Subject: steering servo for our racing cars

Hello,

We build radio-controlled racing cars in small series and sell them through model dealers. We now want our own standard-size steering servo, about 3,000 a year.

It must stall at 3.1 N m and swing 60 degrees in 0.11 s at 7.4 V. The receiver supplies 6.0 to 7.4 V. The steering needs 60 degrees each way. Stall comes in short peaks, when a wheel jams against a kerb. Through a ten-minute heat the servo should hold 0.75 N m on average, in dusty air of 45 °C. Drivers feel slack, so free play at the horn must stay under 1 degree.

It drops into a chassis opening of 41.5 x 20.5 mm, which has a notch 9 mm wide and 4 mm deep in the middle of one end for the lead. Four M3 screws on 48.5 x 10 mm hold it. Our horns have the 23-tooth serration, 5.9 mm across, and an M3 screw. The lead plugs onto three 0.64 mm square pins at 2.54 mm pitch. The case may be 42 mm high, not counting the output shaft. With its lead, the servo should weigh no more than 85 g.

Dealers repair these at the track. With a small screwdriver they should be able to open the gearing, clean it and change a stripped gear.

We can spend 80 euros on each servo at the works. Ours is a small precision machine shop, and it cannot grind bores under 4 mm.

Please let us have a proposal.

Kind regards

---

## What the car asks of the servo

60 degrees in 0.11 s is 545 degrees a second. Two loads matter:

- **Stall:** 3.1 N m for seconds, with the steering jammed.
- **Racing:** 0.75 N m on average for ten minutes, which sets the motor's heat.

The opening fixes the body at 41 x 20 mm, which leaves 0.25 mm a side. Motor and gears have to fit inside that width.

## A 210:1 train in a 20 mm wide box

A small motor turns fast and weakly. At 22,000 rpm, 210:1 gives 628 degrees a second. A winding for 19,100 rpm would give just 545, which leaves no time for starting. Even if the rotor's whole 2.3 g lay at its 7.2 mm radius, starting would cost 0.0023 kg x (0.0072 m)² x 2,304 rad/s / 0.0276 N m = 0.010 s. The controller's 6.5 A limit weakens the motor only below 29% of full speed, and adds 0.0006 s. So 60 degrees take 60 / 628 + 0.010 = 0.106 s.

| Choice | Taken | Rejected, and why |
|---|---|---|
| Meshes | four: 5, 4, 3.5 and 3 to 1 | three of 5.9:1: an 11-tooth pinion needs a 65-tooth output wheel, which in the same 16.5 mm pitch diameter has module 0.25, not 0.5; tooth stress doubles |
| Shafts | two pins, used in turn | one shaft per gear in a row: 9 + 9 + 9 + 11 mm of centres plus the end radii makes 55 mm, against 41.5 |
| Motor shape | 17.4 mm across, 17.4 long, upright | 15 mm across with the same volume: 23.4 long, so the case grows to 43.5 mm, against 42 |
| Motor type | brushed, coreless | brushless: six transistors for four, and rotor sensing, against the 80 euros |
| Middle case | milled aluminium | die-cast zinc: its 6 cm³ weigh 40 g, not 16, and the servo passes 85 g |

The motor stands at x = -10, the long pin at -1 and the output at 10. Gears 1 and 3 share the long pin. Gear 2 runs on a short pin directly above the motor.

## Does the motor carry it?

The motor gives 27.6 mN m at 7.2 V. Lead and transistors leave it about 6.9 V at stall, so 26.4 mN m. With gears at 64% efficiency, 26.4 x 210 x 0.64 = 3.5 N m, so with a cold winding the motor alone would reach 3.1 with worn grease too. With fresh grease the controller's current limit holds the torque to 3.1, at 6.5 A; with worn grease the same current gives 2.6, a miss until the gears are cleaned and greased. To hold 3.1 even then, the limit must rise to 7.7 A, receiver, lead and board must be laid out for that current, and gears and bearings for the 3.7 N m that it gives with fresh grease. Receiver and lead must be checked for 6.5 A at stall, where a 19,100 rpm winding would draw 5.6.

At 0.75 N m, with fresh grease and 76% efficiency, the motor gives 0.75 / (210 x 0.76) = 4.7 mN m and draws 1.57 A. Through its 0.78 ohm that makes 1.9 W. The can sits in a metal bore with 0.05 mm of heat paste round it, which leads the heat to the case. But 1.5 N m for half the time also averages 0.75, and makes 3.8 W. The winding's temperature in air of 45 °C has still to be worked out for the real load.

At stall, 6.5 A makes 33 W. Taken as copper, the 2.3 g rotor warms by about 37 °C a second, so the motor's temperature limit must set how long a stall may last.

## Gears that hang over one another

The tooth force at the output is 3.1 N m / 8.25 mm = 376 N. The modules therefore grow along the train (0.3, 0.3, 0.4, 0.5), and so do the widths in mesh (1.0, 1.5, 2.2, 3.9 mm).

The short pin needs a footing above the motor pinion. A 7 mm tower on the deck gives it one, with a window through which gear 1 reaches the motor. Gear 2 is a bell that hangs over the tower. A flat wheel on top of the tower would need a pinion on gear 1 that reaches 2.7 mm higher. That would lift gear 3 and the output wheel and lengthen the long pin's span.

Wheel 3 is as large as it can be: its tips pass the output shaft's shoulder by 0.26 mm.

Each compound gear is a pinion pressed into a wheel. Cut from one piece, the pinion's hob would run into the wheel. The pinion's teeth are shortened at one end and sit in a toothed hole, so flanks carry the torque, not friction.

Before losses, gear 3 takes 376 N at its pinion and 148 N at its wheel, both to the same side: about 530 N on the long pin. That pin is 2.5 mm of hardened bearing steel, held at both ends. A ball bearing for it would not fit inside a pinion with a 4.6 mm root circle, so the gears run greased on the pins. Their bores are too small for the shop to grind and are lapped by hand after hardening.

The short pin's upper seat is a slot, 2.02 x 2.12 mm, because a second round seat would fight any error in pin distance. Along the slot, the tower alone holds this pin.

## Output shaft, stop and angle sensor

The output gear runs in two 6 x 10 mm ball bearings. The upper one has rubber seals against dust. At stall the teeth press with 376 / cos 20° = 400 N, 2.3 mm above the middle of the lower bearing and 6.15 below that of the upper. The lower bearing takes 400 x 6.15 / 8.45 = 291 N of that. The link on a 20 mm horn pulls with 3.1 / 0.02 = 155 N, 4.8 mm above the middle of the upper bearing, and can add 155 x 4.8 / 8.45 = 88 N. That makes about 380 N, against a static rating of about 220 N. With the pull reversed, the upper bearing sees about 350 N. This stays open: both places need bearings with a static rating above these loads.

The serration's root is 5.3 mm round a 3 mm thread. Torsion there is 118 MPa, which bar tempered to a 600 MPa yield carries without further hardening.

The controller limits travel to 90 degrees each way. At 100 degrees a 2.5 mm pin in the wheel meets the end of a track in the top case. At stall torque it sees 3.1 N m / 5.9 mm = 525 N, or 107 MPa in shear.

A potentiometer under the deck reads the output directly, so gear play does not enter its reading. Its plastic coupler stops 0.3 mm short of the gear, so a push on the horn goes into the bearing and not into the sensor.

## What each piece is made of

| Piece | Material | Process and what it asks |
|---|---|---|
| Top and middle case | aluminium 6061-T6 | milled, anodised; all gear centres of the deck in one set-up |
| Bottom cover | PA6-GF30 | moulded in two plain halves; 1 degree of draft |
| Output gear | stainless steel 420 | turned, serration milled, hobbed, meshing teeth hardened |
| Wheels 2 and 3 | stainless steel 420 | turned, broached, hobbed, hardened |
| Pinions 1 to 3 | stainless steel 420 | turned, hobbed, hardened, lapped |
| Wheel 1 | aluminium 7075-T6 | turned, broached, hobbed; light, as it reverses fast |
| Motor pinion | brass C360 | turned, hobbed; bore gauged for its press fit |
| Coupler | acetal | moulded; crush ribs take up play |
| Strain relief | NBR rubber | moulded round a core |
| Board | FR4 | etched and reflowed |
| Insulator, label | foam, PC film | die-cut |

Motor, potentiometer, bearings, pins, screws and plug are bought. The cover carries no gear load, so it can be moulded in plastic instead of milled. That serves the cost.

## Wires, assembly and the dealer's bench

The board lies in the cover on twelve ledges. Foam under the motor and the rubber strain relief hold it down. Three 1.3 mm wires leave through that rubber, which stands 2.2 mm out of the end wall and passes the chassis notch. Five thin wires join motor and sensor to the board, in loops long enough to hold it aside for soldering. No wire crosses a moving joint.

The sensor goes in first, from below. Gear 1 slides in sideways into the tower's window, and the long pin slides through it into the deck. The motor enters from below while the case stands upright, so that the long pin stays in. Output gear, gear 2 and gear 3 drop in from above, then the top case goes on with two screws. The board, with its lead already on, is soldered to motor and sensor last, and four long screws clamp cover, middle and top.

To reach the gears, a dealer takes off the horn, then takes out the six case screws and lifts the top case. Gear 3 comes out first, then gear 2 and the output gear. Last, the long pin draws out by hand, and gear 1 slides out sideways.

Two things let the screwdriver alone do for this. The horn's M3 screw is cross-recessed, as a socket head would need a 2.5 mm hex key. And the long pin slides into the deck with 0.005 mm of play, as a pressed pin would hold gear 1 captive. Gear 3 makes 0.007 mm of that play at the output's teeth, and 0.007 / 8.25 is 0.05 degrees at the horn. How the aluminium seat wears has to be tested. The motor pinion changes only together with the motor, whose leads are soldered, so I ask the buyer before release: may dealers use a soldering iron for that, or does such a servo come back to the works?

## Check against the brief

| Target | Verdict |
|---|---|
| 3.1 N m stall | 3.1 calculated with fresh grease; missed with worn grease, 2.6 at the same current limit, which would have to be 7.7 A; to be tested |
| 60 degrees in 0.11 s | 0.106 s calculated at 7.2 V, with starting but without drag; if grease and seal leave less than about 605 degrees a second at 7.4 V, the winding must be faster; to be tested, as must receiver and lead at 6.5 A |
| 6.0 to 7.4 V | slower at 6.0 V, but a cold motor can still draw 7.1 A at stall, above the 6.5 A limit; to be tested with a hot one, which is weaker |
| 60 degrees each way | met: 90 |
| 0.75 N m for a heat at 45 °C | not shown: 1.9 W with fresh grease and steady load, winding temperature to be worked out; to be tested |
| Play under 1 degree | about 0.55 estimated: 0.3 from teeth, 0.25 from pins; to be tested |
| Opening, screws, horn, plug | met: 41 x 20 mm body, lead exit 7.6 mm wide and 2.2 deep, holes on 48.5 x 10, 23 teeth on 5.9 with M3, contacts at 2.54; the M3 screws need washers, as the lugs' holes are 4.5 mm wide |
| Height 42 mm | met: 37.5 |
| Mass 85 g | met: 70.5 g, about 74 with lead and horn screw |
| Dust | shaft and lead closed, seams without gaskets; to be tested |
| Gears changed with a screwdriver | missed for the motor pinion, which is pressed on and changes only with the soldered motor; gears 1 to 3 and the output gear can be changed |
| 80 euros | not costed; served by the moulded cover, brushed motor and bought pins; bought parts, moulds and shop hours to be added up before release |

The main weak spots show at stall. Besides the bearing overload, I estimate 2,100 MPa on the flanks of the last two meshes, above their endurance limit. The controller must cut back after seconds, and its program is not given here. As that doesn't lower the stress, these teeth must become wider, unless a sum of their life under the expected stalls clears them. Lapping the three pinion bores costs hand labour on every servo.

design.py (build123d, millimetres) builds the pieces and their assembly, and ends with product, the parts list, where each made piece names the folder of its shop programs. Its other words: bodies: what moves as one, the first standing still; joins: how the copies of a body hold; joints: a tree, each at 0 in the pose drawn; stops: copies that meet at the end of a range; couples: gears, screws, belts and cables; cables: drawn only; order: each copy with the way it comes from, and how far; show: about six seconds of the product at work; part_of: the larger machine; yearly: how many are made in a year; spec: the ratings, loads, sizes and flows of such a product; drives: what moves each axis; tolerances: datums, sizes and fits that matter, by piece. Part 1 of 2:

FILE: design.py
"""Standard-size digital steering servo: 3.1 N m and 0.11 s for 60 degrees at 7.4 V."""

from math import acos, cos, degrees, pi, radians, sin, tan
from typing import NamedTuple

from build123d import *


# ---- Case. Heights are counted from the underside of the bottom cover.
LENGTH, WIDTH, CORNER_R, WALL = 41.0, 20.0, 1.5, 1.2
COVER_Z, SEAM_Z, SHOULDER_Z, TOP_Z, BOSS_Z = 5.5, 23.8, 33.4, 36.8, 37.5
OUTPUT_X = 10.0
CENTRE_X = OUTPUT_X - 11.0  # long pin, under gears 1 and 3
MOTOR_X = CENTRE_X - 9.0  # motor, and the short pin above it
SLIP = 0.02  # play of sliding seats
LEAD_IN, FINE_LEAD_IN = 0.3, 0.15  # chamfer of seats and spigots, and of the shallow seats of pins
EDGE_BREAK, COVER_EDGE_R = 0.2, 0.5  # along the seams and round the top screws; under the cover

# Lugs: standard servo mounting, four holes on 48.5 x 10
LUG_SPAN, LUG_Z, LUG_T, LUG_R = 55.0, 26.5, 2.5, 2.0
MOUNT_PITCH, MOUNT_D, MOUNT_SLOT, MOUNT_CHAMFER = (48.5, 10.0), 4.5, 3.8, 0.25
MOUNTS = [(end * MOUNT_PITCH[0] / 2, side * MOUNT_PITCH[1] / 2) for end in (-1, 1) for side in (-1, 1)]

TIER_W, TIER_END_X, TIER_R, TIER_CHAMFER = 18.4, -17.2, 4.0, 0.9
FACET_ANGLE, FACET_R = 32.0, 2.0
TIER_FACET_X, SHOULDER_FACET_X, SHOULDER_CHAMFER = 11.4, 14.8, 1.1  # where the facets leave the sides
FACET_DEPTH = 2.7
BOSS_D, BOSS_CHAMFER, SHAFT_HOLE_D = 12.2, 0.5, 6.1
LABEL_X, LABEL_SIZE, LABEL_R, FILM_T, LABEL_GAP = -5.2, (12.2, 15.0), 1.2, 0.2, 0.1

# Screws: M2 with the small pan head of JCIS 10-70, type 1
SCREW_D, SCREW_PITCH, SCREW_CLEAR_D, CASE_HOLE_D, HEAD_D, HEAD_H, HEAD_ROOM_D = 2.0, 0.4, 2.1, 2.2, 3.0, 0.6, 3.3
TOP_SCREWS = [(3.1, side * 8.4) for side in (-1, 1)]
CASE_SCREWS = [(end * 18.0, side * 7.5) for end in (-1, 1) for side in (-1, 1)]
TOP_SCREW_L, CASE_SCREW_L, SENSOR_SCREW_L, CASE_SCREW_Z = 14, 28, 4, 0.8
CASE_THREAD_DEPTH, TOP_THREAD_DEPTH, DRILL_PAST = 5.8, 5.1, 0.8


class Gear(NamedTuple):
    """A 20 degree involute spur gear, its teeth thinned by the backlash."""
    module: float
    teeth: int
    shift: float
    backlash: float

    @property
    def tip_r(self):
        return self.module * (self.teeth / 2 + 1 + self.shift)

    @property
    def root_r(self):
        return self.module * (self.teeth / 2 - 1.25 + self.shift)

    @property
    def base_r(self):
        return self.module * self.teeth / 2 * cos(PRESSURE_ANGLE)

    @property
    def stub_r(self):
        """Radius of the shortened teeth by which a pinion is pressed into its wheel."""
        return self.module * (self.teeth + 1) / 2


# ---- Gear train, 50/10 x 48/12 x 35/10 x 33/11 = 210:1
# Each mesh has the more backlash the less it tells at the output: 0.06, 0.05, 0.04 and 0.02 make 0.3 degrees there, the pins' play 0.25 more.
PRESSURE_ANGLE, ROOT_ROUND = radians(20), 0.35
MOTOR_PINION, WHEEL_1 = Gear(0.3, 10, 0.35, 0.02), Gear(0.3, 50, -0.35, 0.04)
PINION_1, WHEEL_2 = Gear(0.3, 12, 0.5, 0.01), Gear(0.3, 48, -0.5, 0.04)
PINION_2, WHEEL_3 = Gear(0.4, 10, 0.4, 0.01), Gear(0.4, 35, -0.4, 0.03)
PINION_3, OUTPUT_WHEEL = Gear(0.5, 11, 0.35, 0.01), Gear(0.5, 33, -0.35, 0.01)
GEAR_GAP = 0.15  # room round the teeth
STUB_GRIP = 0.02  # interference over the tips of a pinion in its wheel, whose flanks carry the torque
PRESS = 0.01  # interference of the short gear pin and of outer rings
PINION_GRIP, PINION_BORE_BAND = 0.02, 0.008  # interference of the motor's pinion, which drives by friction alone, and how far its bore may be over size
BORE_PLAY = 0.01


class Pin(NamedTuple):
    """A hardened gear pin, seated in the middle case; the top case slips over it with this play."""
    x: float
    d: float
    length: float
    play: float

    @property
    def foot_z(self):
        return PIN_TOP_Z - self.length


# At stall gear 3 puts 530 N on the long pin: 440 MPa in it, and 170 MPa at the mouths of its seats
LONG_PIN, SHORT_PIN = GEAR_PINS = Pin(CENTRE_X, 2.5, 14, 0.005), Pin(MOTOR_X, 2.0, 9.8, SLIP)
PIN_TOP_Z, PIN_SEAT_Z = 35.7, 36.0
PIN_SLOT = 0.1  # the short pin's seat in the top case is so much longer than wide, along the line of the pins

# Heights of the train: underside, and length or face width
MOTOR_PINION_Z, MOTOR_PINION_L = 23.1, 2.0
PINION_1_Z, PINION_1_L, PINION_1_STUB = 23.9, 3.1, 1.2
WHEEL_1_T = 1.0
WHEEL_2_Z, WHEEL_2_T = 25.3, 1.5
PINION_2_Z, PINION_2_L, PINION_2_STUB = 28.0, 5.4, 2.6
PINION_3_Z, PINION_3_L, PINION_3_STUB = PINION_1_Z + PINION_1_L, 6.4, 2.3
WHEEL_3_T = 2.2
WHEEL_1_Z = PINION_1_Z + PINION_1_STUB - WHEEL_1_T
WHEEL_3_Z = PINION_3_Z + PINION_3_L - PINION_3_STUB
BELL_H = PINION_2_Z + PINION_2_STUB - WHEEL_2_Z
BELL_D, BELL_TOP_D, BELL_SKIRT_H, BELL_ROOM_D, BELL_ROOM_H = 9.4, 6.0, 3.2, 7.6, 2.9

# Output gear
OUTPUT_Z, HUB_D, HUB_H, OUTPUT_T, SHAFT_FILLET = 25.4, 12.0, 1.3, 4.2, 0.5
BEARING_D, BEARING_OD, BEARING_T, SEALED_BEARING_T = 6.0, 10.0, 2.5, 3.0  # MR106 below, MR106-2RS above
BEARING_SEAT_D = BEARING_OD - PRESS  # N7
RING_SHOULDER_D, RING_RELIEF_D, RING_RELIEF, JOURNAL_PLAY, END_PLAY = 7.0, 8.8, 0.2, 0.005, 0.1
UPPER_BEARING_Z = 33.6
SHAFT_SHOULDER_Z = UPPER_BEARING_Z - END_PLAY
DRIVE_SLOT, DRIVE_SLOT_H = (6.0, 2.0), 4.9
STOP_R, STOP_D, STOP_L, STOP_SEAT, STOP_GRIP = 5.9, 2.5, 5, 2.6, 0.02  # the teeth behind the stop pin never mesh, and stay soft
TRAVEL, STOP_ANGLE = 90, 100  # each way: the controller's limit, and where the stop pin meets the case
# Spline: horn serration 5.9 across, tapped M3
SPLINE_TEETH, SPLINE_D, SPLINE_ROOT_D, SPLINE_Z, SPLINE_TIP_Z, SPLINE_CHAMFER = 23, 5.9, 5.3, 37.8, 42.0, 0.3
HORN_SCREW_D, HORN_SCREW_L, HORN_ROOM, HORN_THREAD_DEPTH, HORN_HOLE_DEPTH = 3.0, 8, 3.3, 7.5, 9.0  # the screw stands off until it clamps a horn

# ---- Inside of the top case
CAVITY_W, CAVITY_Z, CEILING_Z, CAVITY_R = 17.6, 31.1, 33.5, 2.1
SCREW_BOSS_R = 1.4  # as much as wheel 1 leaves
STOP_TRACK_W, BEARING_ROOM_R, PINION_ROOM_W = 2.8, 5.4, 11.0

# ---- Middle case
DECK_Z, SPIGOT_H, SPIGOT_CHAMFER, THRUST_D = 21.2, 0.6, 0.2, 4.0
SPIGOT_PLAY = 0.04  # a side, so that the top case settles on the bearing and the long pin before it is screwed down
CHANNEL = WHEEL_1.tip_r + GEAR_GAP  # half width of the way that gear 1 slides in by
TOWER_D, WINDOW_H, PINION_POCKET_D = 7.0, 1.5, 4.3
PILOT_DEPTH, PILOT_DRILL_D, PILOT_DRILL_DEPTH, PILOT_PLAY = 1.3, 4.8, 1.8, 0.01  # the reamed seat of the motor's boss
SENSOR_HOLE_D, SENSOR_SCREW_X = 4.0, 17.3
MOTOR_BORE_D, MOTOR_WEB, BAY_R, CORNER_POST_R, SIDE_POST_R = 17.5, 0.9, 2.05, 2.0, 1.7
DOWELS, DOWEL_D, DOWEL_H = CASE_SCREWS[2:], 3.3, 0.8  # hollow spigots round two case screws
STUDS, STUD_D = [(-3.4, side * 8.0) for side in (-1, 1)], 1.8  # centre the cover beside the motor, and hold its long walls apart
WELLS = [(x, side * y) for x, y in ((MOTOR_X - 5.0, 3.0), (OUTPUT_X + 3.6, 5.2)) for side in (-1, 1)]
WELL_D, WELL_Z = 3.4, 22.2

# ---- Motor and sensor
MOTOR_D, MOTOR_L, MOTOR_BOSS_D, MOTOR_BOSS_H, MOTOR_SHAFT_D = 17.4, 17.4, 5.0, 1.2, 1.5
MOTOR_Z, MOTOR_PINION_BORE = DECK_Z - MOTOR_L, MOTOR_SHAFT_D - PINION_GRIP
# The motor's face: two M1.6 holes on a circle of 10
MOTOR_TAPS, MOTOR_TAP_DEPTH = [(0, side * 5.0) for side in (-1, 1)], 2.6
MOTOR_SCREWS = [(MOTOR_X + x, y) for x, y in MOTOR_TAPS]
MOTOR_SCREW_D, MOTOR_SCREW_PITCH, MOTOR_SCREW_L, MOTOR_SCREW_CLEAR_D, MOTOR_SCREW_ROOM_D = 1.6, 0.35, 3, 1.8, 2.8
MOTOR_WIRE_D, MOTOR_WIRE_Y, MOTOR_WIRE_Z, MOTOR_BEND_R = 1.0, 1.3, 0.7, 3.0  # its two leads leave the side of the end cap
PUNCH_HOLE_D = 2.0  # in the end cap, for the punch that backs the shaft while the pinion is pressed on
POT_W, POT_H, POT_BUSH_H, POT_EAR_T, POT_SHAFT_D, POT_FLAT, POT_SHAFT_H = 11.0, 4.0, 2.5, 0.8, 2.0, 0.6, 6.0
POT_LUGS, POT_LUG_L = [(x, -4.5) for x in (-2.2, 0.0, 2.2)], 1.8
COUPLER_Z, COUPLER_D, COUPLER_H, BLADE_H, BLADE_W = 23.9, 3.8, 3.9, 2.2, 3.0  # shoulder and blade end clear under the output gear, which rests on its bearing alone
CRUSH, CRUSH_R, CRUSH_ROOM, CRUSH_START = 0.09, 0.2, 0.12, 0.5  # crush ribs: interference, radius, play beside them, plain lead-in
BORE_RIB_X, BLADE_RIB_X = 0.45, 0.9
GATE_FLAT = 1.45  # from the coupler's axis: keeps the gate's vestige clear of the hole that it turns in

# ---- Bottom cover, board and lead
DRAFT, COVER_WALL, COVER_POST_R, SEAT_POST_R, DOWEL_PLAY = 1.0, 1.0, 2.0, 2.5, 0.2
BOARD_SIZE, BOARD_Z, BOARD_T, BOARD_CORNER_R, BOARD_NOTCH_R, BOARD_FILLET = (37.0, 16.8), 2.3, 0.8, 2.8, 1.0, 0.5
BOARD_TOP_Z = BOARD_Z + BOARD_T
# The board lies on twelve ledges. The insulator, squeezed by 30%, holds it down under the motor, and the strain relief at its other end.
LEDGE_XS, END_LEDGE_YS, RIB_T, LEDGE_REACH, END_LEDGE_REACH, PEG_REACH, FLOOR_R = (-13.0, -7.0, 4.0, 13.0), (-2.5, 2.5), 0.8, 1.6, 1.8, 1.35, 0.3
INSULATOR_D, INSULATOR_T = 16.0, 1.0
WIRE_D, SENSOR_WIRE_D, SENSOR_BEND_R, PLUG_PITCH = 1.3, 0.6, 2.3, 2.54
LEAD_PADS = [(13.2, y) for y in (-2.5, 0.0, 2.5)]  # ground, supply, signal
SENSOR_PADS = [(OUTPUT_X + 1.8 + x, -6.2) for x, _ in POT_LUGS]  # ground, wiper, 3.3 V
MOTOR_PADS = [(0.6, side * 3.75) for side in (-1, 1)]
NECK, FLANGE, FLANGE_T, NOSE, NOSE_L, NOTCH_R = (6.0, 3.0), (7.6, 3.8), 1.0, (5.6, 3.0), 1.2, 1.0
BUFFER_T, BUFFER_SQUEEZE = 2.2, 0.3  # the inner flange, which presses on the board
BUFFER = (7.4, 2 * (COVER_Z - BOARD_TOP_Z + BUFFER_SQUEEZE))
NECK_SQUEEZE = 0.2  # by which the notch presses each wall of the rubber onto the wires, about 18%

PLUG_SIZE, CONTACT_W, CONTACT_L, LATCH_RISE = (14.2, 7.8, 2.6), 1.6, 11.5, 0.35
PLUG_PLANE = Plane(Location((-24.2, 60.7, 56.0), (-119, 41, -142)))
# Middle of the flat lead: x, y, z, and how far it is rolled about its run
LEAD = [(26.8, -2.2, 5.2, 42), (27.4, -5.8, 3.9, 53), (25.8, -8.7, 3.2, 53), (21.4, -11.9, 3.3, 50), (16.6, -13.8, 3.8, 22),
        (5.6, -15.9, 3.5, -10), (-5.6, -16.4, 2.5, -10), (-16.2, -18.3, 2.2, -8), (-22.4, -18.8, 2.2, 25), (-30.5, -21.6, 2.4, 60),
        (-36.0, -26.4, 3.0, 90), (-39.8, -36.0, 5.0, 106), (-37.8, -45.7, 8.0, 117), (-31.7, -50.1, 11.0, 112), (-25.1, -47.6, 13.0, 110),
        (-19.8, -41.7, 15.0, 95), (-17.7, -34.3, 17.0, 82), (-19.3, -25.2, 19.5, 87), (-22.5, -16.2, 21.5, 113), (-25.9, -7.9, 24.0, 123),
        (-29.4, -1.4, 28.5, 105), (-28.4, 4.7, 33.0, 124), (-26.0, 12.8, 37.5, 140), (-23.4, 26.1, 44.0, 159), (-21.6, 34.3, 49.0, 113),
        (-19.7, 41.6, 53.0, 85), (-19.2, 47.0, 55.5, 78), (-20.7, 50.6, 56.5, 85)]


def level(z):
    return Plane.XY.offset(z)


def polar(r, angle):
    return r * cos(angle), r * sin(angle)


def post(d, z0, z1, at=((0, 0),), mode=Mode.ADD):
    """Upright cylinders from z0 to z1, in the part that is being built."""
    with Locations(*((x, y, (z0 + z1) / 2) for x, y in at)):
        Cylinder(d / 2, z1 - z0, mode=mode)


def hole(d, z0, z1, at=((0, 0),)):
    post(d, z0, z1, at, Mode.SUBTRACT)


def lead_in(d, z, inward, at=((0, 0),), size=LEAD_IN):
    """Chamfers the mouth, at height z, of holes that run up (inward = 1) or down (-1) from it."""
    with Locations(*((x, y, z + inward * size / 2) for x, y in at)):
        Cone(d / 2 + size * (inward > 0), d / 2 + size * (inward < 0), size, mode=Mode.SUBTRACT)


def half_tooth(gear, r):
    """Half the angle that a tooth fills at radius r."""
    involute = lambda angle: tan(angle) - angle
    thickness = gear.module * (pi / 2 + 2 * gear.shift * tan(PRESSURE_ANGLE)) - gear.backlash
    return thickness / (gear.module * gear.teeth) + involute(PRESSURE_ANGLE) - involute(acos(min(1, gear.base_r / r)))


def teeth_face(gear, tip=None, cut_at=None):
    """The outline of a gear with rounded roots and a tooth on +x; tip shortens the teeth, cut_at fills the roots up to a circle."""
    tip, root = tip or gear.tip_r, cut_at or gear.root_r
    foot, pitch = cut_at or max(gear.base_r, root + ROOT_ROUND * gear.module), 2 * pi / gear.teeth
    flank = lambda k, r, side: polar(r, k * pitch + side * half_tooth(gear, r))
    edges = []
    for k in range(gear.teeth):
        edges += [Edge.make_three_point_arc(*(flank(k, r, side) for r in (foot, (foot + tip) / 2, tip))) for side in (-1, 1)]
        edges.append(Edge.make_three_point_arc(flank(k, tip, -1), polar(tip, k * pitch), flank(k, tip, 1)))
        edges.append(Edge.make_three_point_arc(flank(k, foot, 1), polar(root, (k + 0.5) * pitch), flank(k + 1, foot, -1)))
    return upward(Face(Wire.combine(edges)[0]))


def upward(face):
    return face if face.normal_at().Z > 0 else -face


def socket_face(pinion):
    """The toothed hole of a wheel, which grips the shortened teeth of its pinion."""
    return teeth_face(pinion, pinion.stub_r - STUB_GRIP / 2, pinion.base_r)


def facet_corners(start_x, half_width, end_x):
    """The ends of a corner facet that leaves the side at start_x and runs in to end_x."""
    return (start_x, half_width), (end_x, half_width - abs(end_x - start_x) * tan(radians(FACET_ANGLE)))


def mirrored(points):
    return [*points, *((x, -y) for x, y in reversed(points))]


def shoulder_crest():
    """The upper edge of the shoulder's chamfer and facets; it runs on past the case."""
    reach = FACET_DEPTH / tan(radians(FACET_ANGLE))
    side = WIDTH / 2 + FACET_DEPTH
    _, far_end = facet_corners(SHOULDER_FACET_X, WIDTH / 2, LENGTH / 2 + FACET_DEPTH)
    _, near_end = facet_corners(-SHOULDER_FACET_X, WIDTH / 2, SHOULDER_CHAMFER - LENGTH / 2)
    with BuildSketch() as crest:
        Polygon(*mirrored([far_end, (SHOULDER_FACET_X - reach, side), (reach - SHOULDER_FACET_X, side), near_end]), align=None)
        fillet(crest.vertices().group_by(Axis.X)[0], FACET_R)
    return crest.face()


def tier_crest():
    """The upper edge of the tier's chamfer."""
    half = TIER_W / 2 - TIER_CHAMFER
    with BuildSketch() as crest:
        Polygon(*mirrored([(OUTPUT_X, half), *facet_corners(-TIER_FACET_X, half, TIER_END_X + TIER_CHAMFER)]), align=None)
        fillet(crest.vertices().filter_by(lambda v: v.X < 0), FACET_R)
        with Locations((OUTPUT_X, 0)):
            Circle(half)
    return crest.face()


def tier_face():
    with BuildSketch() as tier:
        Polygon(*mirrored([(OUTPUT_X, TIER_W / 2), (TIER_END_X, TIER_W / 2)]), align=None)
        fillet(tier.vertices().group_by(Axis.X)[0], TIER_R)
        with Locations((OUTPUT_X, 0)):
            Circle(TIER_W / 2)
    return tier.face()


def under_chamfer(crest, z, depth):
    """All that lies under a 45 degree chamfer, which falls away from the crest at height z."""
    foot = Face(crest.outer_wire().offset_2d(depth, Kind.INTERSECTION))
    return Solid.extrude_taper(upward(foot).moved(Pos(Z=z - depth)), (0, 0, depth), 45)


def cavity_face():
    """The gear room: round at both ends, waisted by the bosses of the top screws."""
    with BuildSketch() as cavity:
        with Locations(((OUTPUT_X + MOTOR_X) / 2, 0)):
            SlotCenterToCenter(OUTPUT_X - MOTOR_X, CAVITY_W)
        with Locations(*TOP_SCREWS):
            Circle(SCREW_BOSS_R, mode=Mode.SUBTRACT)
        fillet(cavity.vertices().filter_by(lambda v: abs(v.X - TOP_SCREWS[0][0]) < 2 * SCREW_BOSS_R), CAVITY_R)
    return cavity.face()


def ceiling_face():
    """Room for wheel 3, pinion 2 and the upper bearing, and the track of the stop pin, whose round ends cradle it."""
    end = STOP_ANGLE - degrees((STOP_TRACK_W - STOP_D) / 2 / STOP_R)
    with BuildLine() as track:
        CenterArc((OUTPUT_X, 0), STOP_R, -end, 2 * end)
    with BuildSketch() as ceiling:
        SlotArc(track.edge(), STOP_TRACK_W)
        with Locations((OUTPUT_X, 0)):
            Circle(BEARING_ROOM_R)
        with Locations((CENTRE_X, 0)):
            Circle(WHEEL_3.tip_r + GEAR_GAP)
        with Locations(((CENTRE_X + MOTOR_X) / 2, 0)):
            SlotCenterToCenter(CENTRE_X - MOTOR_X, PINION_ROOM_W)
    return ceiling.face()


def lug_face():
    with BuildSketch() as lugs:
        RectangleRounded(LUG_SPAN, WIDTH, LUG_R)
        with Locations(*MOUNTS):
            Circle(MOUNT_D / 2, mode=Mode.SUBTRACT)
        with GridLocations(LUG_SPAN, MOUNT_PITCH[1], 2, 2):
            Rectangle(LUG_SPAN - MOUNT_PITCH[0], MOUNT_SLOT, mode=Mode.SUBTRACT)
    return lugs.face()


def make_top_case():
    output = [(OUTPUT_X, 0)]
    seat_z = UPPER_BEARING_Z + SEALED_BEARING_T
    with BuildPart() as shoulder:
        with BuildSketch(level(SHOULDER_Z - FACET_DEPTH)):
            RectangleRounded(LENGTH, WIDTH, CORNER_R)
        extrude(amount=FACET_DEPTH)
        add(under_chamfer(shoulder_crest(), SHOULDER_Z, FACET_DEPTH), mode=Mode.INTERSECT)
    with BuildPart() as tier:
        with BuildSketch(level(SHOULDER_Z)):
            add(tier_face())
        extrude(amount=TOP_Z - SHOULDER_Z)
        add(under_chamfer(tier_crest(), TOP_Z, TOP_Z - SHOULDER_Z), mode=Mode.INTERSECT)
    with BuildPart() as case:
        with BuildSketch(level(SEAM_Z)):
            RectangleRounded(LENGTH, WIDTH, CORNER_R)
        extrude(amount=SHOULDER_Z - FACET_DEPTH - SEAM_Z)
        chamfer(case.edges().group_by(Axis.Z)[0], EDGE_BREAK)
        add([shoulder.part, tier.part])
        with BuildSketch(level(LUG_Z)):
            add(lug_face())
        extrude(amount=LUG_T)
        lead_in(MOUNT_D, LUG_Z + LUG_T, -1, MOUNTS, MOUNT_CHAMFER)
        post(BOSS_D, TOP_Z, BOSS_Z, output)
        chamfer(case.edges().group_by(Axis.Z)[-1], BOSS_CHAMFER)
        with BuildSketch(level(TOP_Z)), Locations((LABEL_X, 0)):
            RectangleRounded(*(size + 2 * LABEL_GAP for size in LABEL_SIZE), LABEL_R + LABEL_GAP)
        extrude(amount=-FILM_T, mode=Mode.SUBTRACT)
        # Gear room
        with BuildSketch(level(SEAM_Z)):
            add(cavity_face())
        extrude(amount=CAVITY_Z - SEAM_Z, mode=Mode.SUBTRACT)
        with BuildSketch(level(CAVITY_Z)):
            add(ceiling_face())
        extrude(amount=CEILING_Z - CAVITY_Z, mode=Mode.SUBTRACT)
        # Bearing seat, relieved over the inner ring, and the seats of the gear pins
        hole(BEARING_SEAT_D, CEILING_Z, seat_z, output)
        hole(RING_RELIEF_D, seat_z, seat_z + RING_RELIEF, output)
        hole(SHAFT_HOLE_D, seat_z, BOSS_Z, output)
        lead_in(BEARING_SEAT_D, CEILING_Z, 1, output)
        hole(LONG_PIN.d + LONG_PIN.play, CEILING_Z, PIN_SEAT_Z, [(LONG_PIN.x, 0)])
        lead_in(LONG_PIN.d + LONG_PIN.play, CEILING_Z, 1, [(LONG_PIN.x, 0)], FINE_LEAD_IN)
        with BuildSketch(level(CEILING_Z)), Locations((SHORT_PIN.x, 0)):
            SlotCenterToCenter(PIN_SLOT, SHORT_PIN.d + SHORT_PIN.play)
        extrude(amount=PIN_SEAT_Z - CEILING_Z, mode=Mode.SUBTRACT)
        with BuildSketch(level(CEILING_Z)), Locations((SHORT_PIN.x, 0)):
            SlotCenterToCenter(PIN_SLOT, SHORT_PIN.d + SHORT_PIN.play + 2 * FINE_LEAD_IN)
        extrude(amount=FINE_LEAD_IN, taper=45, mode=Mode.SUBTRACT)
        # Screws
        hole(HEAD_ROOM_D, SHOULDER_Z, TOP_Z, TOP_SCREWS)
        lead_in(HEAD_ROOM_D, TOP_Z, -1, TOP_SCREWS, EDGE_BREAK)
        hole(SCREW_CLEAR_D, SEAM_Z, SHOULDER_Z, TOP_SCREWS)
        hole(SCREW_D, SEAM_Z, SEAM_Z + CASE_THREAD_DEPTH, CASE_SCREWS)
        hole(SCREW_D - SCREW_PITCH, SEAM_Z, SEAM_Z + CASE_THREAD_DEPTH + DRILL_PAST, CASE_SCREWS)
    return case.part


def spigot_face():
    """The spigot that centres the top case; the channel for gear 1 parts it in two."""
    with BuildSketch() as spigot:
        with Locations(((OUTPUT_X + MOTOR_X) / 2, 0)):
            SlotCenterToCenter(OUTPUT_X - MOTOR_X, CAVITY_W - 2 * SPIGOT_PLAY)
    return spigot.face()


def channel_face():
    """The way that gear 1 slides in by from the front; its rounded corner stops the wheel over the pin's seat."""
    with BuildSketch() as channel:
        with Locations((CENTRE_X, 0)):
            Circle(CHANNEL)
            Rectangle(CHANNEL, WIDTH, align=(Align.MIN, Align.CENTER))
            Rectangle(2 * CHANNEL, WIDTH / 2, align=(Align.CENTER, Align.MAX))
    return channel.face()


def bay_face():
    """The room for the sensor and the board's tall parts."""
    with BuildSketch() as bay:
        Polygon(*mirrored([(LENGTH / 2 - WALL, WIDTH / 2 - WALL), (MOTOR_X, WIDTH / 2 - WALL)]), align=None)
        with Locations((MOTOR_X, 0)):
            Circle(MOTOR_D / 2 + MOTOR_WEB, mode=Mode.SUBTRACT)
        with Locations(*CASE_SCREWS):
            Circle(CORNER_POST_R, mode=Mode.SUBTRACT)
        with Locations(*TOP_SCREWS):
            Circle(SIDE_POST_R, mode=Mode.SUBTRACT)
        fillet(bay.vertices().filter_by(lambda v: abs(v.Y) > 1), BAY_R)
    return bay.face()


def notch_plane():
    """The inner face of the end wall that the lead passes, centred on the lead."""
    return Plane((LENGTH / 2 - WALL, 0, COVER_Z), x_dir=(0, 1, 0), z_dir=(1, 0, 0))


def make_middle_case():
    output, centre, motor = [(OUTPUT_X, 0)], [(CENTRE_X, 0)], [(MOTOR_X, 0)]
    with BuildPart() as case:
        with BuildSketch(level(COVER_Z)):
            RectangleRounded(LENGTH, WIDTH, CORNER_R)
        extrude(amount=SEAM_Z - COVER_Z)
        chamfer(case.edges().filter_by(Plane.XY), EDGE_BREAK)
        post(DOWEL_D, COVER_Z - DOWEL_H, COVER_Z, DOWELS)
        post(STUD_D, COVER_Z - DOWEL_H, COVER_Z, STUDS)
        chamfer(case.edges().group_by(Axis.Z)[0], LEAD_IN)
        # Deck: spigots, the tower for gear 2, the boss for the lower bearing
        with BuildSketch(level(SEAM_Z)):
            add(spigot_face())
        extrude(amount=SPIGOT_H)
        chamfer(case.edges().group_by(Axis.Z)[-1], SPIGOT_CHAMFER)
        with BuildSketch(level(SEAM_Z)):
            add(channel_face())
        extrude(amount=SPIGOT_H, mode=Mode.SUBTRACT)
        post(THRUST_D, SEAM_Z, PINION_1_Z, centre)
        post(TOWER_D, SEAM_Z, PINION_2_Z, motor)
        post(RING_SHOULDER_D, SEAM_Z, OUTPUT_Z, output)
        post(BEARING_D - JOURNAL_PLAY, OUTPUT_Z, OUTPUT_Z + BEARING_T, output)
        chamfer(case.edges().filter_by_position(Axis.Z, OUTPUT_Z + BEARING_T, OUTPUT_Z + BEARING_T + SLIP), LEAD_IN)
        hole(WELL_D, WELL_Z, SEAM_Z + SPIGOT_H, WELLS)
        # Gear 1 reaches the motor pinion through a window in the tower, and passes a flat on the boss
        with BuildSketch(level(PINION_1_Z)):
            add(channel_face())
        extrude(amount=WINDOW_H, mode=Mode.SUBTRACT)
        with BuildSketch(level(SEAM_Z)), Locations((CENTRE_X + CHANNEL, 0)):
            Rectangle(WALL, WIDTH, align=(Align.MAX, Align.CENTER))
        extrude(amount=OUTPUT_Z - SEAM_Z, mode=Mode.SUBTRACT)
        # The long pin slides in, so that it draws out and frees gear 1; the short one is pressed
        for pin, fit, top in ((LONG_PIN, LONG_PIN.play, PINION_1_Z), (SHORT_PIN, -PRESS, PINION_2_Z)):
            hole(pin.d + fit, pin.foot_z, top, [(pin.x, 0)])
            lead_in(pin.d + fit, top, -1, [(pin.x, 0)], FINE_LEAD_IN)
        # Motor bore, the seat of the motor's boss, and the sensor bay
        hole(MOTOR_BORE_D, COVER_Z, DECK_Z, motor)
        hole(MOTOR_BOSS_D + PILOT_PLAY, DECK_Z, DECK_Z + PILOT_DEPTH, motor)
        hole(PILOT_DRILL_D, DECK_Z, DECK_Z + PILOT_DRILL_DEPTH, motor)
        hole(PINION_POCKET_D, DECK_Z, PINION_1_Z + WINDOW_H, motor)
        with BuildSketch(level(COVER_Z)):
            add(bay_face())
        extrude(amount=DECK_Z - COVER_Z, mode=Mode.SUBTRACT)
        hole(SENSOR_HOLE_D, DECK_Z, OUTPUT_Z + BEARING_T, output)
        lead_in(MOTOR_BORE_D, COVER_Z, 1, motor)
        lead_in(MOTOR_BOSS_D + PILOT_PLAY, DECK_Z, 1, motor)
        lead_in(SENSOR_HOLE_D, DECK_Z, 1, output)
        with BuildSketch(notch_plane()):
            RectangleRounded(*NECK, NOTCH_R)
        extrude(amount=WALL, mode=Mode.SUBTRACT)
        # Screws
        hole(CASE_HOLE_D, COVER_Z - DOWEL_H, SEAM_Z, CASE_SCREWS)
        hole(SCREW_D, SEAM_Z - TOP_THREAD_DEPTH, SEAM_Z, TOP_SCREWS)
        hole(SCREW_D - SCREW_PITCH, SEAM_Z - TOP_THREAD_DEPTH - DRILL_PAST, SEAM_Z, TOP_SCREWS)
        hole(SCREW_D, DECK_Z, SEAM_Z + SPIGOT_H, [(SENSOR_SCREW_X, 0)])
        hole(MOTOR_SCREW_ROOM_D, WELL_Z, SEAM_Z + SPIGOT_H, MOTOR_SCREWS)
        hole(MOTOR_SCREW_CLEAR_D, DECK_Z, WELL_Z, MOTOR_SCREWS)
    return case.part


def cover_blank():
    with BuildPart() as blank:
        with BuildSketch(level(COVER_Z)):
            RectangleRounded(LENGTH, WIDTH, CORNER_R)
        extrude(amount=-COVER_Z, taper=DRAFT)
        fillet(blank.edges().group_by(Axis.Z)[0], COVER_EDGE_R)
    return blank.part


def cover_room():
    """What the mould's core forms: the room round the screw posts, ledges and pegs, the lead's notch and the spigots' seats."""
    end, side = LENGTH / 2 - WALL, WIDTH / 2 - COVER_WALL
    with BuildPart() as room:
        with BuildSketch(level(COVER_Z)) as outline:
            Rectangle(2 * end, 2 * side)
            for screw in CASE_SCREWS:
                with Locations(screw):
                    Circle(SEAT_POST_R if screw in DOWELS else COVER_POST_R, mode=Mode.SUBTRACT)
            fillet(outline.vertices(), BOARD_FILLET)
        extrude(amount=COVER_WALL - COVER_Z, taper=DRAFT)
        fillet(room.edges().group_by(Axis.Z)[0], FLOOR_R)
        for xs, reach, top in ((LEDGE_XS, LEDGE_REACH, BOARD_Z), ((0,), PEG_REACH, BOARD_TOP_Z)):
            with BuildSketch(level(COVER_WALL)), Locations(*((x, way * side) for x in xs for way in (-1, 1))):
                SlotOverall(2 * reach, RIB_T, rotation=90)
            extrude(amount=top - COVER_WALL, mode=Mode.SUBTRACT)
        with BuildSketch(level(COVER_WALL)), Locations(*((way * end, y) for y in END_LEDGE_YS for way in (-1, 1))):
            SlotOverall(2 * END_LEDGE_REACH, RIB_T)
        extrude(amount=BOARD_Z - COVER_WALL, mode=Mode.SUBTRACT)
        with BuildSketch(notch_plane()):
            RectangleRounded(*NECK, NOTCH_R)
        extrude(amount=WALL, both=True)
        post(DOWEL_D + DOWEL_PLAY, COVER_Z - DOWEL_H - DOWEL_PLAY, COVER_Z, DOWELS)
    return room.part


def make_bottom_cover():
    with BuildPart() as cover:
        add(cover_blank())
        add(cover_room(), mode=Mode.SUBTRACT)
        hole(CASE_HOLE_D, 0, COVER_Z, CASE_SCREWS)
        hole(HEAD_ROOM_D, 0, CASE_SCREW_Z, CASE_SCREWS)
    return cover.part


def make_output_gear():
    wheel_top, shoulder, tip = HUB_H + OUTPUT_T, SHAFT_SHOULDER_Z - OUTPUT_Z, SPLINE_TIP_Z - OUTPUT_Z
    spline_foot, groove = SPLINE_Z - OUTPUT_Z, (BEARING_D - SPLINE_ROOT_D) / 2
    with BuildPart() as spline:
        post(SPLINE_D, spline_foot, tip)
        chamfer(spline.edges().group_by(Axis.Z)[-1], SPLINE_CHAMFER)
        with BuildSketch(level(spline_foot)), PolarLocations(SPLINE_ROOT_D / 2, SPLINE_TEETH):
            Polygon((0, 0), (groove, -groove), (groove, groove), align=None)
        extrude(amount=tip - spline_foot, mode=Mode.SUBTRACT)
    with BuildPart() as gear:
        with BuildSketch(level(HUB_H)):
            add(teeth_face(OUTPUT_WHEEL))
        extrude(amount=OUTPUT_T)
        post(HUB_D, 0, HUB_H)
        post(RING_SHOULDER_D, wheel_top, shoulder)
        fillet(gear.faces().filter_by(Plane.XY).sort_by(Axis.Z)[-2].inner_wires().edges(), SHAFT_FILLET)
        post(BEARING_D - JOURNAL_PLAY, shoulder, spline_foot)
        add(spline.part)
        # Seat of the lower bearing, and the slot that turns the sensor
        hole(BEARING_SEAT_D, 0, BEARING_T)
        lead_in(BEARING_SEAT_D, 0, 1)
        hole(RING_RELIEF_D, BEARING_T, BEARING_T + RING_RELIEF)
        with BuildSketch():
            SlotOverall(*DRIVE_SLOT)
        extrude(amount=DRIVE_SLOT_H, mode=Mode.SUBTRACT)
        hole(STOP_D - STOP_GRIP, wheel_top - STOP_SEAT, wheel_top, [(STOP_R, 0)])
        hole(HORN_SCREW_D, tip - HORN_THREAD_DEPTH, tip)
        hole(HORN_SCREW_D - 0.5, tip - HORN_HOLE_DEPTH, tip)
    return gear.part


def stub_pinion(gear, pin, length, stub, stub_on_top):
    """A pinion whose teeth are turned down at one end, where its wheel sits."""
    with BuildPart() as pinion:
        with BuildSketch(level(0 if stub_on_top else stub)):
            add(teeth_face(gear))
        extrude(amount=length - stub)
        with BuildSketch(level(length - stub if stub_on_top else 0)):
            add(teeth_face(gear, gear.stub_r))
        extrude(amount=stub)
        hole(pin.d + BORE_PLAY, 0, length)
    return pinion.part


def flat_wheel(gear, pinion, thickness):
    """Its pinion enters from above."""
    with BuildPart() as wheel:
        with BuildSketch():
            add(teeth_face(gear))
            add(socket_face(pinion), mode=Mode.SUBTRACT)
        extrude(amount=thickness)
        lead_in(2 * pinion.base_r, thickness, -1, size=FINE_LEAD_IN)
    return wheel.part


def make_pinion_1():
    return stub_pinion(PINION_1, LONG_PIN, PINION_1_L, PINION_1_STUB, False)


def make_pinion_2():
    return stub_pinion(PINION_2, SHORT_PIN, PINION_2_L, PINION_2_STUB, False)


def make_pinion_3():
    return stub_pinion(PINION_3, LONG_PIN, PINION_3_L, PINION_3_STUB, True)


def make_wheel_1():
    return flat_wheel(WHEEL_1, PINION_1, WHEEL_1_T)


def make_wheel_2():
    """A bell that hangs over the tower."""
    with BuildPart() as wheel:
        with BuildSketch():
            add(teeth_face(WHEEL_2))
        extrude(amount=WHEEL_2_T)
        with BuildSketch(Plane.XZ):
            Polygon((0, 0), (BELL_D / 2, 0), (BELL_D / 2, BELL_SKIRT_H), (BELL_TOP_D / 2, BELL_H), (0, BELL_H), align=None)
        revolve(axis=Axis.Z)
        hole(BELL_ROOM_D, 0, BELL_ROOM_H)
        with BuildSketch():
            add(socket_face(PINION_2))
        extrude(amount=BELL_H, mode=Mode.SUBTRACT)
        lead_in(2 * PINION_2.base_r, BELL_H, -1, size=FINE_LEAD_IN)
    return wheel.part


def make_wheel_3():
    return flat_wheel(WHEEL_3, PINION_3, WHEEL_3_T)


def make_motor_pinion():
    with BuildPart() as pinion:
        with BuildSketch():
            add(teeth_face(MOTOR_PINION))
            Circle(MOTOR_PINION_BORE / 2, mode=Mode.SUBTRACT)
        extrude(amount=MOTOR_PINION_L)
    return pinion.part


def flatted_face(d, flat):
    with BuildSketch() as shaft:
        Circle(d / 2)
        with Locations((0, flat)):
            Rectangle(d, d, align=(Align.CENTER, Align.MIN), mode=Mode.SUBTRACT)
    return shaft.face()


def coupler_bore():
    """Fits the sensor's flatted shaft by five crush ribs."""
    depth, back = DECK_Z + POT_SHAFT_H - COUPLER_Z, CRUSH_R - CRUSH / 2
    with BuildPart() as bore:
        with BuildSketch():
            add(flatted_face(POT_SHAFT_D + CRUSH_ROOM, POT_FLAT + CRUSH_ROOM / 2))
        extrude(amount=depth)
        ribs = [(side * BORE_RIB_X, POT_FLAT + back) for side in (-1, 1)] + [polar(POT_SHAFT_D / 2 + back, radians(a)) for a in (190, 270, 350)]
        hole(2 * CRUSH_R, CRUSH_START, depth, ribs)
    return bore.part


def make_coupler():
    """Pressed onto the sensor's shaft; ribs on its blade take up all play in the slot of the output gear."""
    bore = coupler_bore()
    ribs = [(end * BLADE_RIB_X, side * ((DRIVE_SLOT[1] + CRUSH) / 2 - CRUSH_R)) for end in (-1, 1) for side in (-1, 1)]
    with BuildPart() as coupler:
        with BuildSketch():
            add(flatted_face(COUPLER_D, GATE_FLAT))
        extrude(amount=COUPLER_H, taper=DRAFT)
        with BuildSketch(level(COUPLER_H)):
            RectangleRounded(BLADE_W, DRIVE_SLOT[1] - CRUSH_ROOM, LEAD_IN)
        extrude(amount=BLADE_H)
        chamfer(coupler.edges().group_by(Axis.Z)[-1], LEAD_IN / 2)
        post(2 * CRUSH_R, COUPLER_H, COUPLER_H + BLADE_H - CRUSH_START, ribs)
        add(bore, mode=Mode.SUBTRACT)
    return coupler.part


def board_face():
    with BuildSketch() as board:
        Rectangle(*BOARD_SIZE)
        with Locations(*CASE_SCREWS):
            Circle(BOARD_CORNER_R, mode=Mode.SUBTRACT)
        with GridLocations(0, BOARD_SIZE[1], 1, 2):
            Circle(BOARD_NOTCH_R, mode=Mode.SUBTRACT)
    return board.face()


def make_board():
    with BuildPart() as board:
        extrude(board_face(), amount=BOARD_T, dir=(0, 0, 1))
    return board.part


def make_insulator():
    """A self-adhesive pad of closed-cell foam between motor and board, at its free thickness."""
    with BuildPart() as insulator:
        post(INSULATOR_D, 0, INSULATOR_T)
    return insulator.part


def label_face():
    with BuildSketch() as label:
        RectangleRounded(*LABEL_SIZE, LABEL_R)
    return label.face()


def make_label():
    with BuildPart() as label:
        extrude(label_face(), amount=FILM_T)
    return label.part


def relief_blank():
    """Along x from the inner face of the wall: a flange each side of the neck, and a tapered nose."""
    neck = [size + 2 * NECK_SQUEEZE for size in NECK]
    with BuildPart() as blank:
        for x, length, size in ((-BUFFER_T, BUFFER_T, BUFFER), (0, WALL, neck), (WALL, FLANGE_T, FLANGE)):
            with BuildSketch(Plane.YZ.offset(x)):
                RectangleRounded(*size, NOTCH_R)
            extrude(amount=length)
        for x, size in ((WALL + FLANGE_T, (NOSE[0] + 0.8, NOSE[1] + 0.4)), (WALL + FLANGE_T + NOSE_L, NOSE)):
            with BuildSketch(Plane.YZ.offset(x)):
                RectangleRounded(*size, NOTCH_R)
        loft()
    return blank.part


def relief_core(past=0.0):
    """The way of the three wires."""
    with BuildPart() as core:
        with BuildSketch(Plane.YZ.offset(-BUFFER_T)):
            SlotCenterToCenter(2 * WIRE_D, WIRE_D)
        extrude(amount=BUFFER_T + WALL + FLANGE_T + NOSE_L + past)
    return core.part


def make_strain_relief():
    with BuildPart() as relief:
        add(relief_blank())
        add(relief_core(), mode=Mode.SUBTRACT)
    return relief.part


# ---- Bought parts

def make_motor():
    """Coreless motor, fixed part: can, magnet on its bearing tube, and the end cap that holds the brushes and their leads."""
    bore, can, boss, punch = MOTOR_SHAFT_D / 2 + SLIP, MOTOR_D / 2, MOTOR_BOSS_D / 2, PUNCH_HOLE_D / 2
    with BuildPart() as motor:
        with BuildSketch(Plane.XZ):
            Polygon((punch, 0), (can - LEAD_IN, 0), (can, LEAD_IN), (can, MOTOR_L - LEAD_IN), (can - LEAD_IN, MOTOR_L), (boss, MOTOR_L),
                    (boss, MOTOR_L + MOTOR_BOSS_H), (bore, MOTOR_L + MOTOR_BOSS_H), (bore, 4.2), (6.2, 4.2), (6.2, 16.2),
                    (7.5, 16.2), (7.5, 1.4), (punch, 1.4), align=None)
        revolve(axis=Axis.Z)
        hole(MOTOR_SCREW_D, MOTOR_L - MOTOR_TAP_DEPTH, MOTOR_L, MOTOR_TAPS)
        with BuildSketch(Plane.YZ.offset(can)), Locations((-MOTOR_WIRE_Y, MOTOR_WIRE_Z), (MOTOR_WIRE_Y, MOTOR_WIRE_Z)):
            Circle(MOTOR_WIRE_D / 2)
        extrude(amount=-MOTOR_WIRE_D, mode=Mode.SUBTRACT)
    return motor.part


def make_motor_rotor():
    """Shaft, commutator and self-supporting winding."""
    shaft, end = MOTOR_SHAFT_D / 2, MOTOR_PINION_Z + MOTOR_PINION_L - MOTOR_Z
    with BuildPart() as rotor:
        with BuildSketch(Plane.XZ):
            Polygon((0, 1.5), (1.3, 1.5), (1.3, 3.0), (7.2, 3.0), (7.2, 15.6), (6.5, 15.6), (6.5, 3.9), (shaft, 3.9),
                    (shaft, end - 0.15), (shaft - 0.15, end), (0, end), align=None)
        revolve(axis=Axis.Z)
    return rotor.part


def make_potentiometer():
    """z = 0 is the face that lies on the deck."""
    ear = SENSOR_SCREW_X - OUTPUT_X
    with BuildPart() as pot:
        with BuildSketch():
            RectangleRounded(POT_W, POT_W, 1.5)
        extrude(amount=-POT_H)
        with BuildSketch(), Locations((ear / 2, 0)):
            SlotCenterToCenter(ear, HEAD_ROOM_D)
        extrude(amount=-POT_EAR_T)
        post(SENSOR_HOLE_D - SLIP, 0, POT_BUSH_H)
        chamfer(pot.edges().group_by(Axis.Z)[-1], LEAD_IN)
        with BuildSketch(level(-POT_H)), Locations(*POT_LUGS):
            Rectangle(0.9, 0.4)
        extrude(amount=-POT_LUG_L)
        hole(POT_SHAFT_D + 2 * SLIP, -POT_H / 2, POT_BUSH_H)
        hole(SCREW_CLEAR_D, -POT_EAR_T, 0, [(ear, 0)])
    return pot.part


def make_potentiometer_shaft():
    with BuildPart() as shaft:
        post(POT_SHAFT_D, -POT_H / 2, POT_SHAFT_H)
        with Locations((0, POT_FLAT, POT_BUSH_H)):
            Box(POT_W, POT_W, POT_SHAFT_H, align=(Align.CENTER, Align.MIN, Align.MIN), mode=Mode.SUBTRACT)
    return shaft.part


def ring(inner_d, outer_d, width):
    with BuildPart() as race:
        with BuildSketch():
            Circle(outer_d / 2)
            Circle(inner_d / 2, mode=Mode.SUBTRACT)
        extrude(amount=width)
        chamfer(race.edges().filter_by(GeomType.CIRCLE), 0.1)
    return race.part


def make_inner_ring(width):
    return ring(BEARING_D, (BEARING_D + BEARING_OD) / 2 - 2 * SLIP, width)


def make_outer_ring(width):
    return ring((BEARING_D + BEARING_OD) / 2 + 2 * SLIP, BEARING_OD, width)


def make_pin(d, length):
    with BuildPart() as pin:
        post(d, 0, length)
        chamfer(pin.edges().filter_by(GeomType.CIRCLE), FINE_LEAD_IN)
    return pin.part


def make_small_screw(length, d=SCREW_D):
    size = d / SCREW_D
    with BuildPart() as screw:
        post(HEAD_D * size, 0, HEAD_H * size)
        fillet(screw.edges().group_by(Axis.Z)[-1], 0.4 * size)
        post(d, -length, 0)
        chamfer(screw.edges().group_by(Axis.Z)[0], 0.25 * size)
        with BuildSketch(level(HEAD_H * size)), PolarLocations(0, 2, angular_range=180):
            Rectangle(1.9 * size, 0.45 * size)
        extrude(amount=-0.5 * size, mode=Mode.SUBTRACT)
    return screw.part


def make_horn_screw():
    with BuildPart() as screw:
        post(5.6, 0, 2.4)
        fillet(screw.edges().group_by(Axis.Z)[-1], 1.0)
        post(HORN_SCREW_D, -HORN_SCREW_L, 0)
        chamfer(screw.edges().group_by(Axis.Z)[0], 0.35)
        with BuildSketch(level(2.4)), PolarLocations(0, 2, angular_range=180):
            Rectangle(2.9, 0.7)
        extrude(amount=-1.6, mode=Mode.SUBTRACT)
    return screw.part


def make_plug():
    """Along x from the face that the wires enter; the latches and the two keying bevels lie on +z."""
    length, width, height = PLUG_SIZE
    with BuildPart() as plug:
        Box(*PLUG_SIZE, align=(Align.MIN, Align.CENTER, Align.CENTER))
        chamfer(plug.edges().filter_by(Axis.X).group_by(Axis.Z)[-1], 0.3)
        for x, run in ((0, 2.8), (8.0, 1.4)):
            with Locations((x, 0, height / 2)):
                Box(run, width, 0.9 if x else 0.35, align=(Align.MIN, Align.CENTER, Align.MAX), mode=Mode.SUBTRACT)
        with BuildSketch(*(Plane.XZ.offset(k * PLUG_PITCH) for k in (-1, 0, 1))), Locations((0, height / 2)):
            Polygon((9.4, 0), (length - 0.5, 0), (9.9, LATCH_RISE), align=None)
        extrude(amount=CONTACT_W / 2, both=True)
        for size, depth in ((CONTACT_W, length - 1), (1.0, length)):
            with BuildSketch(Plane.YZ), GridLocations(PLUG_PITCH, 0, 3, 1):
                Rectangle(size, size)
            extrude(amount=depth, mode=Mode.SUBTRACT)
    return plug.part


def make_contact():
    with BuildPart() as contact:
        Box(CONTACT_L, CONTACT_W, CONTACT_W, align=(Align.MIN, Align.CENTER, Align.CENTER))
        with BuildSketch(Plane.YZ):
            Circle(WIRE_D / 2)
        extrude(amount=3, mode=Mode.SUBTRACT)
        with BuildSketch(Plane.YZ.offset(CONTACT_L)):
            Rectangle(1.0, 1.0)
        extrude(amount=-6.5, mode=Mode.SUBTRACT)
    return contact.part


# ---- Wires

def waypoint(point, direction):
    return ["case", [round(v, 2) for v in Vector(point)], [round(v, 2) for v in Vector(direction).normalized()]]


def lead_wire(k):
    """Wire k (-1 ground, 0 supply, 1 signal), from its pad through the strain relief to its contact."""
    pad_x, pad_y = LEAD_PADS[k + 1]
    inner, outer = LENGTH / 2 - WALL - BUFFER_T, LENGTH / 2 + FLANGE_T + NOSE_L
    way = [waypoint((pad_x, pad_y, BOARD_TOP_Z), (1, 0, 1)),
           waypoint((inner, k * WIRE_D, COVER_Z), (1, 0, 0)), waypoint((outer, k * WIRE_D, COVER_Z), (1, 0, 0))]
    middle = [Vector(outer, 0, COVER_Z), *(Vector(row[:3]) for row in LEAD), PLUG_PLANE.origin]
    for before, here, after, row in zip(middle, middle[1:], middle[2:], LEAD):
        run = ((after - here).normalized() + (here - before).normalized()).normalized()
        across = Vector(0, 0, 1).cross(run).normalized().rotate(Axis((0, 0, 0), run), row[3])
        way.append(waypoint(here + across * k * WIRE_D, run))
    for x in (0, PLUG_SIZE[0] - 1 - CONTACT_L + 3):
        way.append(waypoint(PLUG_PLANE.from_local_coords((x, k * PLUG_PITCH, 0)), PLUG_PLANE.x_dir))
    return {"d": WIRE_D, "finish": "black rubber", "through": way}


def sensor_wire(k, colour):
    """From a lug of the potentiometer to its pad, in a loop that lets the board be held off for soldering."""
    (x, y), (pad_x, pad_y) = POT_LUGS[k], SENSOR_PADS[k]
    top, foot = DECK_Z - POT_H - POT_LUG_L, BOARD_TOP_Z
    lug_x, r, down = OUTPUT_X + x, SENSOR_BEND_R, (0, 0, -1)
    way = [((lug_x, y, top), down), ((lug_x, y + r, top - r), (0, 1, 0)), ((lug_x, 0, top - r), (0, 1, 0)), ((lug_x, r, top - 2 * r), down),
           ((lug_x, 0, top - 3 * r), (0, -1, 0)), ((pad_x, pad_y + r, top - 3 * r), (0, -1, 0)), ((pad_x, pad_y, top - 4 * r), down),
           ((pad_x, pad_y, foot), down)]
    return {"d": SENSOR_WIRE_D, "finish": f"{colour} plastic", "through": [waypoint(*point) for point in way]}

def motor_wire(side, colour):
    """From the motor's end cap to its pad, in a loop that lets the board be swung aside."""
    (pad_x, pad_y), r = MOTOR_PADS[side > 0], MOTOR_BEND_R
    start = Vector(MOTOR_X + MOTOR_D / 2 - MOTOR_WIRE_D, side * MOTOR_WIRE_Y, MOTOR_Z + MOTOR_WIRE_Z)
    x, z, step = pad_x + r, start.Z + r + MOTOR_WIRE_D / 2, (pad_y - start.Y) / 3
    way = [(start, (1, 0, 0)), ((0, start.Y, start.Z), (1, 0, 0)), ((x, start.Y, z - r), (1, 0, 0.1)), ((x + r, start.Y + step, z), (0, 0, 1)),
           ((x, start.Y + 2 * step, z + r), (-1, 0, 0)), ((pad_x, pad_y, z), (0, 0, -1)), ((pad_x, pad_y, BOARD_TOP_Z), (0, 0, -1))]
    return {"d": MOTOR_WIRE_D, "finish": f"{colour} plastic", "through": [waypoint(*point) for point in way]}


if __name__ == "__main__":
    contact, motor_screw = make_contact(), make_small_screw(MOTOR_SCREW_L, MOTOR_SCREW_D)
    case_screw, top_screw = make_small_screw(CASE_SCREW_L), make_small_screw(TOP_SCREW_L)
    head_down = (180, 0, 0)
    gear_1_turn = 180 / PINION_1.teeth
    motor_turn = (180 - gear_1_turn * WHEEL_1.teeth) / MOTOR_PINION.teeth
    assembly = Compound(children=[
        Location() * make_middle_case(),  # Middle case-1
        Location() * make_top_case(),  # Top case-1
        Location() * make_bottom_cover(),  # Bottom cover-1
        Location((LABEL_X, 0, TOP_Z - FILM_T)) * make_label(),  # Label-1
        Location((MOTOR_X, 0, MOTOR_Z)) * make_motor(),  # Motor-1
        Location((MOTOR_X, 0, MOTOR_Z)) * make_motor_rotor(),  # Motor rotor-1
        Location((MOTOR_X, 0, MOTOR_PINION_Z), (0, 0, motor_turn)) * make_motor_pinion(),  # Motor pinion-1
        Location((CENTRE_X, 0, WHEEL_1_Z), (0, 0, gear_1_turn)) * make_wheel_1(),  # First wheel-1
        Location((CENTRE_X, 0, PINION_1_Z), (0, 0, gear_1_turn)) * make_pinion_1(),  # First pinion-1
        Location((MOTOR_X, 0, WHEEL_2_Z)) * make_wheel_2(),  # Second wheel-1
        Location((MOTOR_X, 0, PINION_2_Z)) * make_pinion_2(),  # Second pinion-1
        Location((CENTRE_X, 0, WHEEL_3_Z + WHEEL_3_T), head_down) * make_wheel_3(),  # Third wheel-1
        Location((CENTRE_X, 0, PINION_3_Z)) * make_pinion_3(),  # Third pinion-1
        Location((OUTPUT_X, 0, OUTPUT_Z)) * make_output_gear(),  # Output gear-1
        Location((OUTPUT_X + STOP_R, 0, OUTPUT_Z + HUB_H + OUTPUT_T - STOP_SEAT)) * make_pin(STOP_D, STOP_L),  # Stop pin-1
        Location((LONG_PIN.x, 0, LONG_PIN.foot_z)) * make_pin(LONG_PIN.d, LONG_PIN.length),  # Long gear pin-1
        Location((SHORT_PIN.x, 0, SHORT_PIN.foot_z)) * make_pin(SHORT_PIN.d, SHORT_PIN.length),  # Short gear pin-1
        Location((OUTPUT_X, 0, OUTPUT_Z)) * make_inner_ring(BEARING_T),  # Bearing inner ring-1
        Location((OUTPUT_X, 0, OUTPUT_Z)) * make_outer_ring(BEARING_T),  # Bearing outer ring-1
        Location((OUTPUT_X, 0, UPPER_BEARING_Z)) * make_inner_ring(SEALED_BEARING_T),  # Sealed bearing inner ring-1
        Location((OUTPUT_X, 0, UPPER_BEARING_Z)) * make_outer_ring(SEALED_BEARING_T),  # Sealed bearing outer ring-1
        Location((OUTPUT_X, 0, DECK_Z)) * make_potentiometer(),  # Potentiometer-1
        Location((OUTPUT_X, 0, DECK_Z)) * make_potentiometer_shaft(),  # Potentiometer shaft-1
        Location((OUTPUT_X, 0, COUPLER_Z)) * make_coupler(),  # Coupler-1
        Location((SENSOR_SCREW_X, 0, DECK_Z - POT_EAR_T), head_down) * make_small_screw(SENSOR_SCREW_L),  # Sensor screw-1
        Location((0, 0, BOARD_Z)) * make_board(),  # Board-1
        Location((MOTOR_X, 0, MOTOR_Z - INSULATOR_T)) * make_insulator(),  # Insulator-1
        Location((LENGTH / 2 - WALL, 0, COVER_Z)) * make_strain_relief(),  # Strain relief-1
        *[Location((x, y, CASE_SCREW_Z), head_down) * case_screw for x, y in CASE_SCREWS],  # Case screw
        *[Location((x, y, SHOULDER_Z)) * top_screw for x, y in TOP_SCREWS],  # Top screw
        *[Location((x, y, WELL_Z)) * motor_screw for x, y in MOTOR_SCREWS],  # Motor screw
        Location((OUTPUT_X, 0, SPLINE_TIP_Z + HORN_ROOM)) * make_horn_screw(),  # Horn screw-1
        Location(PLUG_PLANE) * make_plug(),  # Plug-1
        *[Location(PLUG_PLANE) * Location((PLUG_SIZE[0] - 1 - CONTACT_L, k * PLUG_PITCH, 0)) * contact for k in (-1, 0, 1)],  # Plug contact
    ])


def made(folder, material, finish, **more):
    return {"folder": folder, "material": material, "finish": finish, **more}


def thread(male, at, z0, z1, d=SCREW_D, pitch=SCREW_PITCH):
    return {"male": male, "d": d, "pitch": pitch, "from": [*at, z0], "to": [*at, z1]}


def small_screw(length, d=SCREW_D, pitch=SCREW_PITCH):
    return {"bought": f"cross-recessed pan head screw M{d:g}x{length}, JCIS 10-70 type 1, with locking patch", "material": "bolt steel 23MnB4",
            "finish": "blackened steel", "threads": [thread(True, (0, 0), 0, -length, d, pitch)]}


def bearing_steel(bought, **more):
    return {"bought": bought, "material": "bearing steel 100Cr6", "finish": "steel", **more}


def hinge(name, body, x, z, **more):
    return {"name": name, "type": "hinge", "on": "case", "moves": body, "at": [x, 0, z], "axis": [0, 0, 1], **more}


def mesh(follows, drive, pinion, wheel, between):
    return {"follows": follows, "drive": drive, "ratio": -wheel.teeth / pinion.teeth, "between": between}


def put(copies, side, travel):
    """A step of assembly from above (1) or below (-1)."""
    return {"put": copies, "from": [0, 0, side], "travel": travel}


def pressed(group, first, second, side):
    return {"group": group, "steps": [{"put": [first]}, put([second], side, 8)]}


MOTOR_VOLTS, STALL_AMPS = 7.2, 9.2
MOTOR = f"coreless DC motor 17.4 x 17.4 with leads, {MOTOR_VOLTS} V, 22000 rpm, 27.6 mN m and {STALL_AMPS} A at stall"
POTENTIOMETER = "servo potentiometer 5k, 11 mm, 220 degrees"
BEARING = "ball bearing MR106, 6 x 10 x 2.5"
SEALED_BEARING = "ball bearing MR106-2RS, 6 x 10 x 3, with rubber seals"
PLUG = "servo plug, 3 poles at 2.54, with gold-plated crimp contacts"
GEAR_STEEL, GEAR_ALLOY, CASE_ALLOY = "stainless steel 420", "aluminium 7075-T6", "aluminium 6061-T6"

product = {
    "name": "RC car steering servo",
    "yearly": 3000,
    "pieces": {
        "Top case": made("top_case", CASE_ALLOY, "#1b1c1f anodised aluminium",
                         threads=[thread(False, at, SEAM_Z, SEAM_Z + CASE_THREAD_DEPTH) for at in CASE_SCREWS]),
